Our laboratory customers keep small samples cold in buckets of crushed ice, which melt, tip the tubes over and wet the labels. We want a benchtop mini cooler for twelve microtubes, with a lid, that is frozen overnight and then works without ice or power.

1. Hold twelve closed 1.5 mL tubes: 10.8 mm diameter, 13 mm rim, 17 mm across the cap's hinge and tab, 40 mm long plus a 1.2 mm cap, conical over the last 18 mm. Round-bottomed 2 mL tubes of the same diameter must also fit. Gloved fingers must be able to lift tubes out.
2. After a night upright at -10 °C, keep full 1.5 mL samples at 4 °C or less on average for two hours in a 22 °C room, lid on.
3. Fit a freezer space 170 mm long, 120 mm wide and 110 mm high.
4. Weigh no more than 0.75 kg, ready to use and without tubes.
5. Be carried in gloved hands. If someone lifts it by one end, that grip must bear 30 N.
6. Bear 70 N on any one tube, as when its cap is snapped shut in place.
7. Show which places are taken with the lid on. The lid must seat one way round only, because we print a position map on it, must lift off with 5 N or less, and must close over screw-cap tubes 50 mm long.
8. Stack three high, loaded, without sliding off.
9. Survive 500 freezings without damage.
10. Tolerate storage from -20 to +40 °C, mild detergent and wiping with 70% ethanol.
11. We expect to sell 20,000 a year as a middle-priced article, so cost matters, but less than spoiled samples would.

## Design

**Two hours of cold in 0.75 kg**

I start with the heat. A box of this size has about 0.05 m² of outside surface. At roughly 7.5 W/m²K and 22 K of difference it gains about 8 W, or 59 kJ in two hours. A solid aluminium block is the simplest answer, but at the full 0.75 kg it stores 750 g x 0.9 J/gK x 14 K = 9.5 kJ between -10 and +4 °C, which is some 20 minutes. Melting ice holds far more, and at a steady temperature. I choose 0.355 L of water gel, thickened with cellulose so that the melt doesn't circulate, and preserved. At about 315 J/g it stores 112 kJ, over three hours at 8 W. That is more than the energy alone asks for, but the gel also has to stand well up round the tubes.

So the product is a sealed shell full of gel, with blind wells hanging into it. The tubes never touch the gel, and the wells need no seals.

**Twelve wells**

The tube's cap is 17 mm across its tab, so a 22 mm pitch leaves 5 mm between caps that way. Three rows of four give a deck of 119 x 100 mm. Two rows of six would make the deck 163 mm long and its surrounding ledge 170 mm, which uses up the whole length before any tolerance.

Depth is a compromise between cold and grip. A 1.5 mL sample stands about 34.5 mm high in its tube. I make the wells 36 mm deep, so the sample lies below the deck's top and a closed tube stands 5.2 mm proud for the fingers. A well 4 mm shallower would be easier to grip but would lift the top of the sample out of the deck.

A conical well would sit closer to the 1.5 mL tube, but frost could wedge the tube in it and a round 2 mL tube wouldn't reach the bottom. I keep the bore straight, 11.6 mm at the top and 11.0 mm at the lower end, with a 45° seat round a flat floor. That is 0.5° of draft. One degree would close the bore to about 10.4 mm, too tight for a 10.8 mm tube with a round bottom. The well walls are 1.5 mm, because plastic conducts poorly.

**Room for the swell**

Ice takes 9% more room than water, so 355 mL swells by 32 mL. The shell holds about 430 mL, which leaves 75 mL of air. Freezing squeezes that to 43 mL: 75/43 x 263/295 = 1.55 bar absolute, or about 0.55 bar over the room in a rigid shell. A few millilitres of bulge bring it to 0.5 bar or less. I design for 0.5 bar and want the shell to survive 1.5 bar, in case an ice crust cuts off part of the air.

Air at the top means less gel round the samples. I therefore widen the tub near its top into a collar, so the air lies about 11 mm deep instead of 13 mm.

The 3 mm floor, as a clamped plate, sees 0.383 x 0.05 x 77²/9 = 13 MPa at its edge, and 38 MPa at 1.5 bar. Polycarbonate yields near 60 MPa. The deck is worse off, because its bores leave only 10.4 mm of plate in each 22 mm. Counting that web alone, a plain 3 mm deck would see about 110 MPa at 1.5 bar. Five ribs, 1.5 mm thick and 8 mm deep, run between the wells and bring it to about 40 MPa.

The same ribs carry the 70 N of a cap being closed. If one strip a pitch wide takes it all over a 92 mm span, the moment is 70 x 92/4 = 1,610 N mm and the rib's lower edge sees just under 40 MPa.

Polypropylene would be cheaper and shrug off more cleaners, but it bulges nearly twice as far under the same pressure, and the plain grades turn brittle near 0 °C. I use polycarbonate for tub, deck and lid: red for the body, clear for the lid.

**One seam, and it must never leak**

A gasket and screws could close the shell, but 1.5 bar pushes on the deck with 0.15 x 108 x 89 = 1,440 N, and a row of screws adds pieces and can be undone. A filling port would add a second seal. The tub is open before the deck goes on, so I dose the gel there and close everything with one ultrasonic weld.

A tongue 3 mm wide and 3 mm high stands on the tub and enters a groove under the deck, with 0.3 mm of play a side. Two unbroken ridges, 0.7 mm wide and 0.6 mm high, melt across its flat top. Together they hold 0.42 mm² of section, which makes a film 0.14 mm thick over 3 mm, so the deck sinks about 0.45 mm. Its apron starts 0.6 mm above the ledge and ends 0.15 mm above it, so nothing bottoms before the weld does. The groove's walls trap the flash. The collar's underside lies below the tongue and gives the welding anvil its seat.

**Grips, lid and stacking**

A ledge runs round the tub, with a band hanging from it, and carries a flat handle at each short end. The handles stand out 12.5 mm and are hollow underneath, so fingers get about 16 mm of depth to hook into. At 30 N on the outer edge, the lever to the collar is 18 mm: 6 x 30 x 18/(62 x 9) = 6 MPa in the 3 mm top.

The lid rests on the ledge by its weight. Its skirt goes round the deck with 0.8 mm of play a side, which leaves room for frost. A latch or a seal would add force and do little for the cold. A rib on the deck's front passes into a slot in the skirt. Turned half round, the plain skirt meets the rib: it would have to shift 2 mm to get past at the bottom, and has 0.8 mm. The lid then stands visibly high.

A sunken panel, 2.5 mm deep, takes the feet of the next cooler with about 1.4 mm of play. The feet are bought self-adhesive polyurethane bumpers, 12 x 3.5 mm, in shallow seats.

**Making and assembling 20,000 a year**

All three shells are injection moulded with a straight pull. Blow moulding the body in one piece would save the weld, but it can't hold the wall in twelve bores three diameters deep. The tub parts at the band's lower edge, with its sprue in a dimple under the floor, clipped level. The deck needs twelve cooled core pins and is gated in the rear apron, outside the weld groove. The lid comes from a polished tool, and its slot is open toward the pull, so it needs no slide.

Assembly goes in this order: tub into the anvil, gel dosed by weight with the tongue kept dry, deck on with its rib to the front, weld, leak test upside down in vacuum, feet, lid.

**Check against the brief**

1. Tubes: met for fit when dry. Both kinds reach the floor, but the 2 mL tube has only 0.1 mm a side at the tightest place, so its fit in a frosted well is to be tested. Gloved grip on 5.2 mm is to be tested.
2. Cold: to be tested. The energy lasts over three hours, and I estimate a full sample at about 1 °C on average, rising toward 2 °C as the ice melts and its level drops. Freezing at -10 °C takes 112,000/(0.05 x 7.5 x 10) s, or 8 hours, once the gel has cooled to 0 °C, so one night is close.
3. Size: met, 151 x 108 x 99.5 mm.
4. Mass: met, 0.64 kg, of which the gel is 0.355 kg.
5. Carrying: 30 N on one end is met, 6 MPa before the notch at the root and 18 MPa even if that triples it, against 60 MPa. The grip in gloves is to be tested.
6. Cap closing: met for a single push, under 40 MPa against a yield near 60 MPa. Twelve caps over 500 uses make 6,000 pushes, which isn't shown; the ribs' fatigue has to be worked out and tested.
7. Lid: single orientation met. When dry it shows the tubes and lifts with 0.65 N; fogged or frosted, both are to be tested. There is 58 mm from well floor to lid, so 50 mm tubes clear.
8. Stacking: met. Two coolers put about 14 N on the lowest lid, and the panel's border holds the feet.
9. 500 freezings: to be tested.
10. Storage and cleaning: the range suits polycarbonate, but detergent and repeated ethanol wiping are to be tested, with the feet on.
11. Volume suits moulding; not costed, so tool and piece prices have to be worked out before release.

The weak spots stay open. Apart from a few millilitres of bulge, only the air takes up the swell, and only freezing trials can show whether a crust locks it off. If it does, the gel needs a foam pad in it that gives way. The weld also bends: I estimate 10 MPa at 0.5 bar and 30 MPa at 1.5 bar, before the notch at its root. A notch that doubles this reaches yield, so I must work the joint out with it, and widen the tongue if it falls short. The ice stands only about 27 mm up each well, and the thawed gel 22 mm, so the top of a full sample sits above it. Straight from -10 °C the block needs about 20 minutes to reach 0 °C, and could freeze a sample put in sooner. I still have to ask the buyer whether samples may freeze or users can wait. Acetone and strong alkali craze the shell, and an autoclave would burst it and could scald someone. The warning has to last as long as the body, so DO NOT AUTOCLAVE is moulded into the deck in front of the wells, in letters 6 mm high that stand 0.4 mm proud, clear of the welding horn. It warns, but can't prevent the mistake; I still have to settle with the buyer whether the shell needs a pressure relief.

design.py (build123d, millimetres) builds the pieces and their assembly, and ends with product, the parts list, where each made piece names the folder of its shop programs. Its other words: bodies: what moves as one, the first standing still; joins: how the copies of a body hold; joints: a tree, each at 0 in the pose drawn; after: joints that move first; loose: taken away before the rest moves; stops: copies that meet at the end of a range; order: each copy with the way it comes from, and how far; show: about six seconds of the product at work; tube: a soft hose that may be pinched shut; prop: only held or worked on; carries: the load of its use; yearly: how many are made in a year; spec: the ratings, loads, sizes and flows of such a product; fills: oil, gas, sand, potting or vacuum in a vessel, not drawn.

FILE: design.py
"""Benchtop 0 C mini cooler: a sealed, gel-filled body with 12 wells for 1.5 mL tubes, and a keyed clear lid."""
from math import radians, tan

from build123d import *


DRAFT = 2
WALL = 3  # tub and deck
INNER_R, ROOT_R = 1, 0.5  # inside corners and roots of ribs

# Tub; its origin is the middle of its underside, its sizes hold at the ledge
TUB_L, TUB_W, TUB_R, TUB_H, TUB_EDGE = 107, 87.5, 10.5, 62, 3
RIM_L, RIM_W, RIM_R, RIM_H, RIM_EDGE = 126, 108, 17.5, 8.5, 1.2
OVERALL_L, HANDLE_W, HANDLE_TAPER, HANDLE_R, HANDLE_ROOT = 151, 56, 15, 3.5, 4
BAND_T, FLOOR_R, STEP_R = 2.5, 2, 2
SPRUE_D = 4  # its stub lies in a dimple, clipped level with the underside

# Ultrasonic weld: the tub's tongue stands in a groove under the deck, where two 60 degree ridges melt across its flat top
TONGUE_T, TONGUE_H, TONGUE_IN = 3, 3, 2.4  # at its top, which lies this far inside the deck's outline
APRON_T, LIP_T, LIP_H = 2, 1.5, 2  # the groove's outer and inner wall; they trap the flash
LIP_PLAY, LEAD_IN = 0.3, 0.5
RIDGE_W, RIDGE_H, RIDGE_PITCH = 0.7, 0.6, 1.5

# Feet; they stand inside the lid's panel when coolers are stacked
FOOT_D, FOOT_TIP_D, FOOT_H, FOOT_EDGE = 12, 10.4, 3.5, 1.1
FOOT_SEAT_D, FOOT_SEAT_H, FOOT_PITCH = 12.4, 0.5, (78, 56)

# Deck; its origin is the middle of its apron's lower edge
DECK_L, DECK_W, DECK_R, DECK_H, DECK_EDGE = 119, 100, 13.5, 6, 2
COLUMNS, ROWS, PITCH = 4, 3, 22
WELL_D, WELL_MOUTH_R = 11.6, 1.4  # standard hole for a 1.5 or 2 mL microtube
WELL_DEPTH = 36  # a full tube's sample lies below the deck, and its collar and cap stand 5 proud for the fingers
WELL_CONE, WELL_TIP_D, WELL_WALL, WELL_DRAFT = 2.5, 6, 1.5, 0.5  # conical and round tips stand on the floor
RIB_T, RIB_H, RIB_DRAFT = 1.5, 8, 0.5  # between the wells, against the pressure of freezing
KEY_W, KEY_OUT, KEY_H, KEY_TAPER, KEY_EDGE = 2.8, 2.8, 5.5, 4, 0.6
WARNING, WARNING_Y, WARNING_H = "DO NOT AUTOCLAVE", -39.5, 0.4  # raised, between the front wells and the welding horn's track
LETTER_W, LETTER_PITCH = 4, 5.2
LETTERS = {  # 6 high; an outline, then the hole in it
    " ": [],
    "A": [[(0, 0), (1, 0), (1, 2), (3, 2), (3, 0), (4, 0), (4, 5), (3, 6), (1, 6), (0, 5)], [(1, 3), (3, 3), (3, 5), (1, 5)]],
    "C": [[(1, 0), (4, 0), (4, 1), (1, 1), (1, 5), (4, 5), (4, 6), (1, 6), (0, 5), (0, 1)]],
    "D": [[(0, 0), (3, 0), (4, 1), (4, 5), (3, 6), (0, 6)], [(1, 1), (3, 1), (3, 5), (1, 5)]],
    "E": [[(0, 0), (4, 0), (4, 1), (1, 1), (1, 2.5), (3, 2.5), (3, 3.5), (1, 3.5), (1, 5), (4, 5), (4, 6), (0, 6)]],
    "L": [[(0, 0), (4, 0), (4, 1), (1, 1), (1, 6), (0, 6)]],
    "N": [[(0, 0), (1, 0), (1, 4), (3, 0), (4, 0), (4, 6), (3, 6), (3, 2), (1, 6), (0, 6)]],
    "O": [[(1, 0), (3, 0), (4, 1), (4, 5), (3, 6), (1, 6), (0, 5), (0, 1)], [(1, 1), (3, 1), (3, 5), (1, 5)]],
    "T": [[(1.5, 0), (2.5, 0), (2.5, 5), (4, 5), (4, 6), (0, 6), (0, 5), (1.5, 5)]],
    "U": [[(1, 0), (3, 0), (4, 1), (4, 6), (3, 6), (3, 1), (1, 1), (1, 6), (0, 6), (0, 1)]],
    "V": [[(1.5, 0), (2.5, 0), (4, 6), (3, 6), (2, 2), (1, 6), (0, 6)]],
}

# Lid; its origin is the middle of the skirt's lower edge
LID_H = 34.5
LID_WALL, LID_PLAY = 2.2, 0.8
SKIRT_H, SKIRT_EDGE, SKIRT_OUT = 11, 3, LID_PLAY + LID_WALL
DOME_L, DOME_W, DOME_R, DOME_EDGE, DOME_ROOT = 108, 86, 8, 3, 0.8
PANEL_L, PANEL_W, PANEL_R, PANEL_DEPTH, PANEL_DRAFT, PANEL_EDGE = 93, 71, 6, 2.5, 20, 1
BRIDGE_W, BRIDGE_H, BRIDGE_SLOPE, BRIDGE_EDGE = 13, 1.5, 50, 1
SLOT_W, SLOT_H, SLOT_R = 4.2, 7.5, 1.2
DIMPLE_D, DIMPLE_DEPTH = 12, 0.8
PIP_D, PIP_H = 1.5, 0.3
MARK_DEPTH = 0.15  # ejector rings
PANEL_MARK_D, PANEL_MARK_PITCH = 6.5, (38, 56.5)
SHOULDER_MARK_D, SHOULDER_MARK_PITCHES = 4, [(92, 93.5), (114, 57)]

# Standard 1.5 mL microtube, the ware that the wells take; its origin is its tip
TUBE_D, TUBE_LENGTH, TUBE_CONE, TUBE_TIP_D, TUBE_WALL = 10.8, 40, 18, 3.6, 0.9
TUBE_RIM_D, TUBE_RIM_H, CAP_H, CAP_TAB = 13, 1.2, 1.2, (4.5, 17)

FLOOR_Z = FOOT_H - FOOT_SEAT_H
LEDGE_Z = FLOOR_Z + TUB_H
CEILING = DECK_H - WALL
LIP_IN = TONGUE_IN + TONGUE_T + LIP_PLAY
DECK_Z = LEDGE_Z + TONGUE_H + RIDGE_H - CEILING  # as the horn lands; the deck sinks 0.45 as its ridges melt, and its apron stays clear
TUBE_AT = (PITCH / 2, PITCH, DECK_Z + DECK_H - WELL_DEPTH)
LID_LIFT, TUBE_LIFT = 60, 40  # both come right off; their slides end once they are clear
ON_BASE = (Align.CENTER, Align.CENTER, Align.MIN)


def lean(height, angle=DRAFT):
    return height * tan(radians(angle))


def drafted(length, width, corner, z, height, inset=0, draft=DRAFT):
    """A block with round corners that narrows from z: upward, or downward for a negative height."""
    with BuildPart() as block:
        with BuildSketch(Plane(origin=(0, 0, z), x_dir=(1, 0, 0), z_dir=(0, 0, height))):
            RectangleRounded(length - 2 * inset, width - 2 * inset, corner - inset)
        extrude(amount=abs(height), taper=draft)
    return block.part


def loops_at(builder, z):
    """The outlines of the level face at z, innermost first."""
    level = builder.faces().filter_by(Plane.XY).filter_by_position(Axis.Z, z - 0.01, z + 0.01)
    return [loop.edges() for loop in level.wires().sort_by(SortBy.LENGTH)]


def dimple(z):
    """The ball's cap that sinks a gate below the level z."""
    ball = (DIMPLE_D**2 / 4 + DIMPLE_DEPTH**2) / (2 * DIMPLE_DEPTH)
    with BuildPart() as cap, Locations((0, 0, z + ball - DIMPLE_DEPTH)):
        Sphere(ball, arc_size2=-70, align=None)
    return cap.part


def rim_form(inset=0):
    """Rim band and both handles as one block; with an inset, the hollow under them."""
    reach = (OVERALL_L - RIM_L) / 2
    with BuildPart() as rim:
        with BuildSketch(Plane.XY.offset(TUB_H - RIM_H)) as plan:
            RectangleRounded(RIM_L, RIM_W, RIM_R)
            with PolarLocations(RIM_L / 2, 2):
                Trapezoid(HANDLE_W + 2 * lean(reach, HANDLE_TAPER), reach, 90 - HANDLE_TAPER, rotation=-90, align=(Align.CENTER, Align.MIN))
            fillet(plan.vertices().group_by(lambda v: abs(v.Y))[1], HANDLE_ROOT)
            fillet(plan.vertices().group_by(lambda v: abs(v.Y))[0], HANDLE_R)
            if inset:
                offset(amount=-BAND_T)
        extrude(amount=RIM_H - inset, taper=DRAFT)
        fillet(loops_at(rim, TUB_H - inset)[0], ROOT_R if inset else RIM_EDGE)
    return rim.part


def tub_form(inset=0):
    """The box; with an inset, the room in it. Behind the band it steps out to a collar, so that the air lies in a thin layer"""
    step = TUB_H - RIM_H + inset
    top, collar = (TUB_H + TONGUE_H, TONGUE_IN + TONGUE_T) if inset else (TUB_H, TONGUE_IN - lean(TONGUE_H))
    with BuildPart() as box:
        add(drafted(TUB_L, TUB_W, TUB_R, TUB_H, inset - TUB_H, inset))
        add(drafted(DECK_L, DECK_W, DECK_R, top, step - top, collar))
        fillet(loops_at(box, inset)[0], FLOOR_R if inset else TUB_EDGE)
        fillet(loops_at(box, step)[0], STEP_R if inset else INNER_R)
        fillet(loops_at(box, step)[1], INNER_R)
        add(dimple(-inset), rotation=(180, 0, 0), mode=Mode.SUBTRACT)
    return box.part


def make_tub():
    with BuildPart() as tub:
        add(rim_form())
        add(rim_form(WALL), mode=Mode.SUBTRACT)  # fingers hook under the handles
        add(tub_form())
        add(drafted(DECK_L, DECK_W, DECK_R, TUB_H, TONGUE_H, TONGUE_IN - lean(TONGUE_H)))  # tongue; the anvil bears under the collar
        fillet(loops_at(tub, TUB_H - WALL)[0] + loops_at(tub, TUB_H)[0], ROOT_R)
        Cylinder(SPRUE_D / 2, WALL, align=ON_BASE)
        add(tub_form(WALL), mode=Mode.SUBTRACT)
        # seats for the feet
        with GridLocations(*FOOT_PITCH, 2, 2):
            Cylinder(FOOT_SEAT_D / 2, FOOT_SEAT_H, align=ON_BASE, mode=Mode.SUBTRACT)
    return tub.part


def well_form(skin=0):
    """A well's bore, from the deck's top: straight, then a 45 degree seat in which no tube wedges. With a skin, the finger round it."""
    mitre = lean(skin, 45 / 2)
    r, straight = WELL_D / 2 + skin, WELL_DEPTH - WELL_CONE + mitre
    tip, floor = WELL_TIP_D / 2 + mitre, -WELL_DEPTH - skin
    top, flare = (-WALL, ROOT_R) if skin else (0, WELL_MOUTH_R)
    collar = r + 2 * flare
    with BuildPart() as well:
        with BuildSketch(Plane.XZ) as half:
            Polygon((0, floor), (tip, floor), (r - lean(straight, WELL_DRAFT), -straight), (r, top), (collar, top), (collar, top + flare), (0, top + flare), align=None)
            fillet(half.vertices().sort_by_distance((r, top, 0))[0], flare)
            fillet(half.vertices().filter_by(lambda v: v.X > 0 and v.Y < -straight / 2), INNER_R + skin)
        revolve(axis=Axis.Z)
    return well.part


def weld_ridges():
    """The two energy directors in the groove, unbroken and round at the corners"""
    inset = TONGUE_IN + TONGUE_T / 2
    with BuildPart() as ridges:
        with BuildSketch(mode=Mode.PRIVATE) as path:
            RectangleRounded(DECK_L - 2 * inset, DECK_W - 2 * inset, DECK_R - inset)
        with BuildSketch(Plane.XZ), Locations((DECK_L / 2 - inset, CEILING)), GridLocations(RIDGE_PITCH, 0, 2, 1):
            Polygon((-RIDGE_W / 2, 0), (0, -RIDGE_H), (RIDGE_W / 2, 0), align=None)
        sweep(path=path.wire())
    return ridges.part


def rib(span):
    """A rib along x under the deck, from lip to lip; its ends slope up to pass the tongue"""
    with BuildPart() as blade:
        with BuildSketch(Plane.XY.offset(CEILING)):
            Rectangle(span - 2 * LIP_IN - LIP_T, RIB_T)
        extrude(amount=-RIB_H, taper=RIB_DRAFT)
        chamfer(blade.edges().filter_by(Axis.Y).group_by(Axis.Z)[0], RIB_H - LIP_H + LEAD_IN)
        with Locations((0, 0, CEILING)):
            Box(span - 2 * TONGUE_IN, 2 * RIB_T, ROOT_R, align=ON_BASE)
        fillet(loops_at(blade, CEILING)[0], ROOT_R)
    return blade.part


def make_deck():
    with BuildPart() as deck:
        add(drafted(DECK_L, DECK_W, DECK_R, 0, DECK_H))
        fillet(loops_at(deck, DECK_H)[0], DECK_EDGE)
        # key rib, midway along the front
        with BuildSketch(), Locations((0, -DECK_W / 2)):
            Rectangle(KEY_W, 2 * KEY_OUT)
        extrude(amount=KEY_H, taper=KEY_TAPER)
        fillet(loops_at(deck, KEY_H)[0], KEY_EDGE)
        # apron and lip, with the weld groove between them and a lead-in on both
        add(drafted(DECK_L, DECK_W, DECK_R, 0, CEILING, APRON_T), mode=Mode.SUBTRACT)
        add(drafted(DECK_L, DECK_W, DECK_R, CEILING, -LIP_H, LIP_IN))
        add(drafted(DECK_L, DECK_W, DECK_R, CEILING - LIP_H, LIP_H, LIP_IN + LIP_T), mode=Mode.SUBTRACT)
        chamfer(loops_at(deck, 0)[0] + loops_at(deck, CEILING - LIP_H)[1], LEAD_IN)
        fillet([edge for loop in loops_at(deck, CEILING) for edge in loop], ROOT_R)
        add(weld_ridges())
        with GridLocations(0, PITCH, 1, ROWS - 1):
            add(rib(DECK_L))
        with GridLocations(PITCH, 0, COLUMNS - 1, 1):
            add(rib(DECK_W), rotation=(0, 0, 90))
        with Locations((0, 0, DECK_H)), GridLocations(PITCH, PITCH, COLUMNS, ROWS):
            add(well_form(WELL_WALL))
            add(well_form(), mode=Mode.SUBTRACT)
        # warning, read from the front
        with BuildSketch(Plane.XY.offset(DECK_H)):
            for n, letter in enumerate(WARNING):
                with Locations((LETTER_PITCH * (n - (len(WARNING) - 1) / 2) - LETTER_W / 2, WARNING_Y)):
                    for outline, mode in zip(LETTERS[letter], [Mode.ADD, Mode.SUBTRACT]):
                        Polygon(*outline, align=None, mode=mode)
        extrude(amount=WARNING_H)
    return deck.part


def skirt_form(height, inset):
    with BuildPart() as skirt:
        add(drafted(DECK_L, DECK_W, DECK_R, 0, height - inset, inset - SKIRT_OUT))
        fillet(loops_at(skirt, height - inset)[0], SKIRT_EDGE - inset)
    return skirt.part


def bridge_form(inset):
    """The raised stretch of the shoulder over the key."""
    rise = BRIDGE_H + SKIRT_EDGE
    base = BRIDGE_W + 2 * lean(rise, 90 - BRIDGE_SLOPE) - 2 * lean(inset, BRIDGE_SLOPE / 2)
    with BuildPart() as bridge:
        with BuildSketch(Plane.XZ.offset(DOME_W / 2 - 2 * LID_WALL)), Locations((0, SKIRT_H + BRIDGE_H - inset)):
            Trapezoid(base, rise, BRIDGE_SLOPE, align=(Align.CENTER, Align.MAX))
        extrude(amount=DECK_W / 2)
        fillet(bridge.edges().filter_by(Axis.Y).group_by(Axis.Z)[-1], BRIDGE_EDGE)
        add(skirt_form(SKIRT_H + BRIDGE_H, inset), mode=Mode.INTERSECT)
    return bridge.part


def lid_form(inset=0):
    """Skirt, shoulder, dome and sunken panel as one block; with an inset, the room inside."""
    shoulder, top = SKIRT_H - inset, LID_H - inset
    panel = top - PANEL_DEPTH
    with BuildPart() as lid:
        add(skirt_form(SKIRT_H, inset))
        add(drafted(DOME_L, DOME_W, DOME_R, shoulder, top - shoulder, inset))
        fillet(loops_at(lid, top)[0], DOME_EDGE - inset)
        fillet(loops_at(lid, shoulder)[0], DOME_ROOT + inset)
        add(drafted(PANEL_L, PANEL_W, PANEL_R, top, -PANEL_DEPTH, -lean(inset, 45 - PANEL_DRAFT / 2), PANEL_DRAFT), mode=Mode.SUBTRACT)
        fillet(loops_at(lid, panel)[0], PANEL_EDGE + inset / 2)
        fillet(loops_at(lid, top)[0], PANEL_EDGE)
        add(dimple(panel), mode=Mode.SUBTRACT)
        add(bridge_form(inset))
    return lid.part


def make_lid():
    with BuildPart() as lid:
        add(lid_form())
        add(lid_form(LID_WALL), mode=Mode.SUBTRACT)
        # key slot, with a rounded way in
        with BuildSketch(Plane.XZ.offset(DECK_W / 2)) as slot:
            Trapezoid(SLOT_W, SLOT_H, 90 - KEY_TAPER, align=(Align.CENTER, Align.MIN))
            fillet(slot.vertices().group_by(Axis.Y)[-1], SLOT_R)
        extrude(amount=2 * SKIRT_OUT, mode=Mode.SUBTRACT)
        fillet(lid.edges(Select.LAST).filter_by(Axis.Y).group_by(Axis.Z)[0], SLOT_R)
        with Locations((0, 0, LID_H - PANEL_DEPTH - DIMPLE_DEPTH)):
            Cylinder(PIP_D / 2, 2 * PIP_H)
        # ejector rings under the panel and the shoulder
        with Locations((0, 0, LID_H - PANEL_DEPTH - LID_WALL)), GridLocations(*PANEL_MARK_PITCH, 3, 2):
            Cylinder(PANEL_MARK_D / 2, MARK_DEPTH, align=ON_BASE, mode=Mode.SUBTRACT)
        for pitch in SHOULDER_MARK_PITCHES:
            with Locations((0, 0, SKIRT_H - LID_WALL)), GridLocations(*pitch, 2, 2):
                Cylinder(SHOULDER_MARK_D / 2, MARK_DEPTH, align=ON_BASE, mode=Mode.SUBTRACT)
    return lid.part


def make_foot():
    """Bought stick-on bumper; its adhesive film is drawn as part of it"""
    with BuildPart() as foot:
        with Locations((0, 0, -FOOT_H)):
            Cone(FOOT_TIP_D / 2, FOOT_D / 2, FOOT_H, align=ON_BASE)
        fillet(loops_at(foot, -FOOT_H)[0], FOOT_EDGE)
    return foot.part


def make_microtube():
    """The user's tube with its snap cap shut"""
    r, tip, rim, under_rim = TUBE_D / 2, TUBE_TIP_D / 2, TUBE_RIM_D / 2, TUBE_LENGTH - TUBE_RIM_H
    with BuildPart() as tube:
        with BuildSketch(Plane.XZ) as half:
            Polygon((0, 0), (tip, 0), (r, TUBE_CONE), (r, under_rim), (rim, under_rim), (rim, TUBE_LENGTH), (r - TUBE_WALL, TUBE_LENGTH),
                    (r - TUBE_WALL, TUBE_CONE), (tip - TUBE_WALL, TUBE_WALL), (0, TUBE_WALL), align=None)
            fillet(half.vertices().sort_by_distance((tip, 0, 0))[0], INNER_R)
        revolve(axis=Axis.Z)
        with BuildSketch(Plane.XY.offset(TUBE_LENGTH)):
            Circle(rim)
            RectangleRounded(*CAP_TAB, INNER_R)
        extrude(amount=CAP_H)
    return tube.part


if __name__ == "__main__":
    foot = make_foot()
    assembly = Compound(children=[
        Location((0, 0, FLOOR_Z)) * make_tub(),  # Tub-1
        Location((0, 0, DECK_Z)) * make_deck(),  # Deck-1
        *[Location((0, 0, FOOT_H)) * place * foot for place in GridLocations(*FOOT_PITCH, 2, 2)],  # Foot
        Location((0, 0, LEDGE_Z)) * make_lid(),  # Lid-1
        Location(TUBE_AT) * make_microtube(),  # Microtube-1
    ])

RED = "#fa2a1a plastic"
FEET = [f"Foot-{n}" for n in range(1, 5)]
DOME_GRIP = [0, -DOME_W / 2, LEDGE_Z + (SKIRT_H + LID_H) / 2]
HANDLE_GRIP = [OVERALL_L / 2 - BAND_T, 0, LEDGE_Z - RIM_H]
TUBE_GRIP = [*TUBE_AT[:2], TUBE_AT[2] + TUBE_LENGTH - TUBE_RIM_H / 2]

product = {
    "name": "Benchtop mini cooler, 0 C, 12 x 1.5 mL tubes",
    "yearly": 20000,
    "pieces": {
        "Tub": {"folder": "tub", "material": "PC", "finish": RED},
        "Deck": {"folder": "deck", "material": "PC", "finish": RED},
        "Lid": {"folder": "lid", "material": "PC", "finish": "clear"},
        "Foot": {"bought": "self-adhesive rubber foot 12 x 3.5, 2 kg", "material": "polyurethane", "finish": "black rubber", "grams": 0.4},
        "Microtube": {"bought": "microcentrifuge tube 1.5 mL", "material": "PP", "finish": "clear", "grams": 1, "prop": True},  # the user's
    },
    "bodies": {"body": ["Tub-1", "Deck-1", *FEET], "lid": ["Lid-1"], "tube": ["Microtube-1"]},
    "joins": [
        ["Deck-1", "Tub-1", "weld"],  # ultrasonic, all round
        *[[name, "Tub-1", "glue"] for name in FEET],  # their own adhesive
    ],
    "joints": [
        {"name": "lift", "type": "slide", "on": "body", "moves": "lid", "at": [0, 0, LEDGE_Z], "axis": [0, 0, 1], "range": [0, LID_LIFT], "loose": True},
        {"name": "pick", "type": "slide", "on": "body", "moves": "tube", "at": TUBE_AT, "axis": [0, 0, 1], "range": [0, TUBE_LIFT], "loose": True,
         "after": {"lift": LID_LIFT}},
    ],
    "stops": [{"joint": "lift", "at": 0, "between": ["Lid-1", "Tub-1"]}, {"joint": "pick", "at": 0, "between": ["Microtube-1", "Deck-1"]}],
    "fills": [{"in": "Tub-1", "of": "water", "litres": 0.355}],
    "order": [
        {"put": ["Tub-1"]},
        {"put": ["Deck-1"], "from": [0, 0, 1], "travel": 45},  # after the gel is dosed into the open tub; the gel stays 11 below the weld
        {"put": FEET, "from": [0, 0, -1], "travel": 10},
        {"put": ["Microtube-1"], "from": [0, 0, 1], "travel": TUBE_LIFT},  # by the user; the cooler is sold without tubes
        {"put": ["Lid-1"], "from": [0, 0, 1], "travel": LID_LIFT},
    ],
    "show": [
        {"move": {"lift": LID_LIFT}, "seconds": 1.5},
        {"move": {"pick": TUBE_LIFT}, "seconds": 1.5},
        {"move": {"pick": 0}, "seconds": 1.5},
        {"move": {"lift": 0}, "seconds": 1.5},
    ],
    "carries": [{"on": ["Lid-1"], "newtons": 14}],  # two loaded coolers stacked on it
    "spec": {
        "size": [OVERALL_L, RIM_W, LEDGE_Z + LID_H],
        "grams": 640,
        "mates": [["Deck-1", "tube 1.5 hole"], ["Deck-1", "tube 2 hole"]],
        "wetted": ["Tub-1", "Deck-1"],  # by the gel; the sample touches only its own tube
        "meets": ["water", "ethanol"],  # ethanol only as a wipe
        "range_c": [-20, 40],
        "loads": [
            {"on": "Tub-1", "newtons": 30, "way": [0, 0, 1], "at": HANDLE_GRIP},  # five times the weight on one handle
            {"on": "Deck-1", "newtons": 70, "way": [0, 0, -1], "at": TUBE_AT},  # a snap cap is pressed shut on a seated tube
            {"in": "Tub-1", "bar": 0.5},  # the air over the frozen gel
        ],
        "acts": [
            {"act": "lift", "mate": "bench", "from": 0, "to": 100, "grip": "Tub-1", "at": HANDLE_GRIP, "by": ["weight"],
             "curve": [[0, 0], [1, 6.3], [100, 6.3]], "source": "worked"},  # with the gel; carried by both handles
            {"act": "lid off", "joint": "lift", "from": 0, "to": LID_LIFT, "grip": "Lid-1", "at": DOME_GRIP, "hold": "Tub-1", "by": ["weight"],
             "curve": [[0, 0.65], [LID_LIFT, 0.65]], "source": "worked"},
            {"act": "tube into hole", "joint": "pick", "from": TUBE_LIFT, "to": 0, "grip": "Microtube-1", "at": TUBE_GRIP, "hold": "Tub-1",
             "by": ["weight", ["Microtube-1", "Deck-1"]], "curve": [[TUBE_LIFT, -0.01], [0, -0.01]], "source": "worked"},  # an empty tube, a dry well
            {"act": "tube from hole", "joint": "pick", "from": 0, "to": TUBE_LIFT, "grip": "Microtube-1", "at": TUBE_GRIP, "hold": "Tub-1",
             "by": ["weight", ["Microtube-1", "Deck-1"]], "curve": [[0, 0.01], [TUBE_LIFT, 0.01]], "source": "worked"},
            {"act": "lid on", "joint": "lift", "from": LID_LIFT, "to": 0, "grip": "Lid-1", "at": DOME_GRIP, "hold": "Tub-1", "by": ["weight"],
             "curve": [[LID_LIFT, -0.65], [0, -0.65]], "source": "worked"},
        ],
    },
}
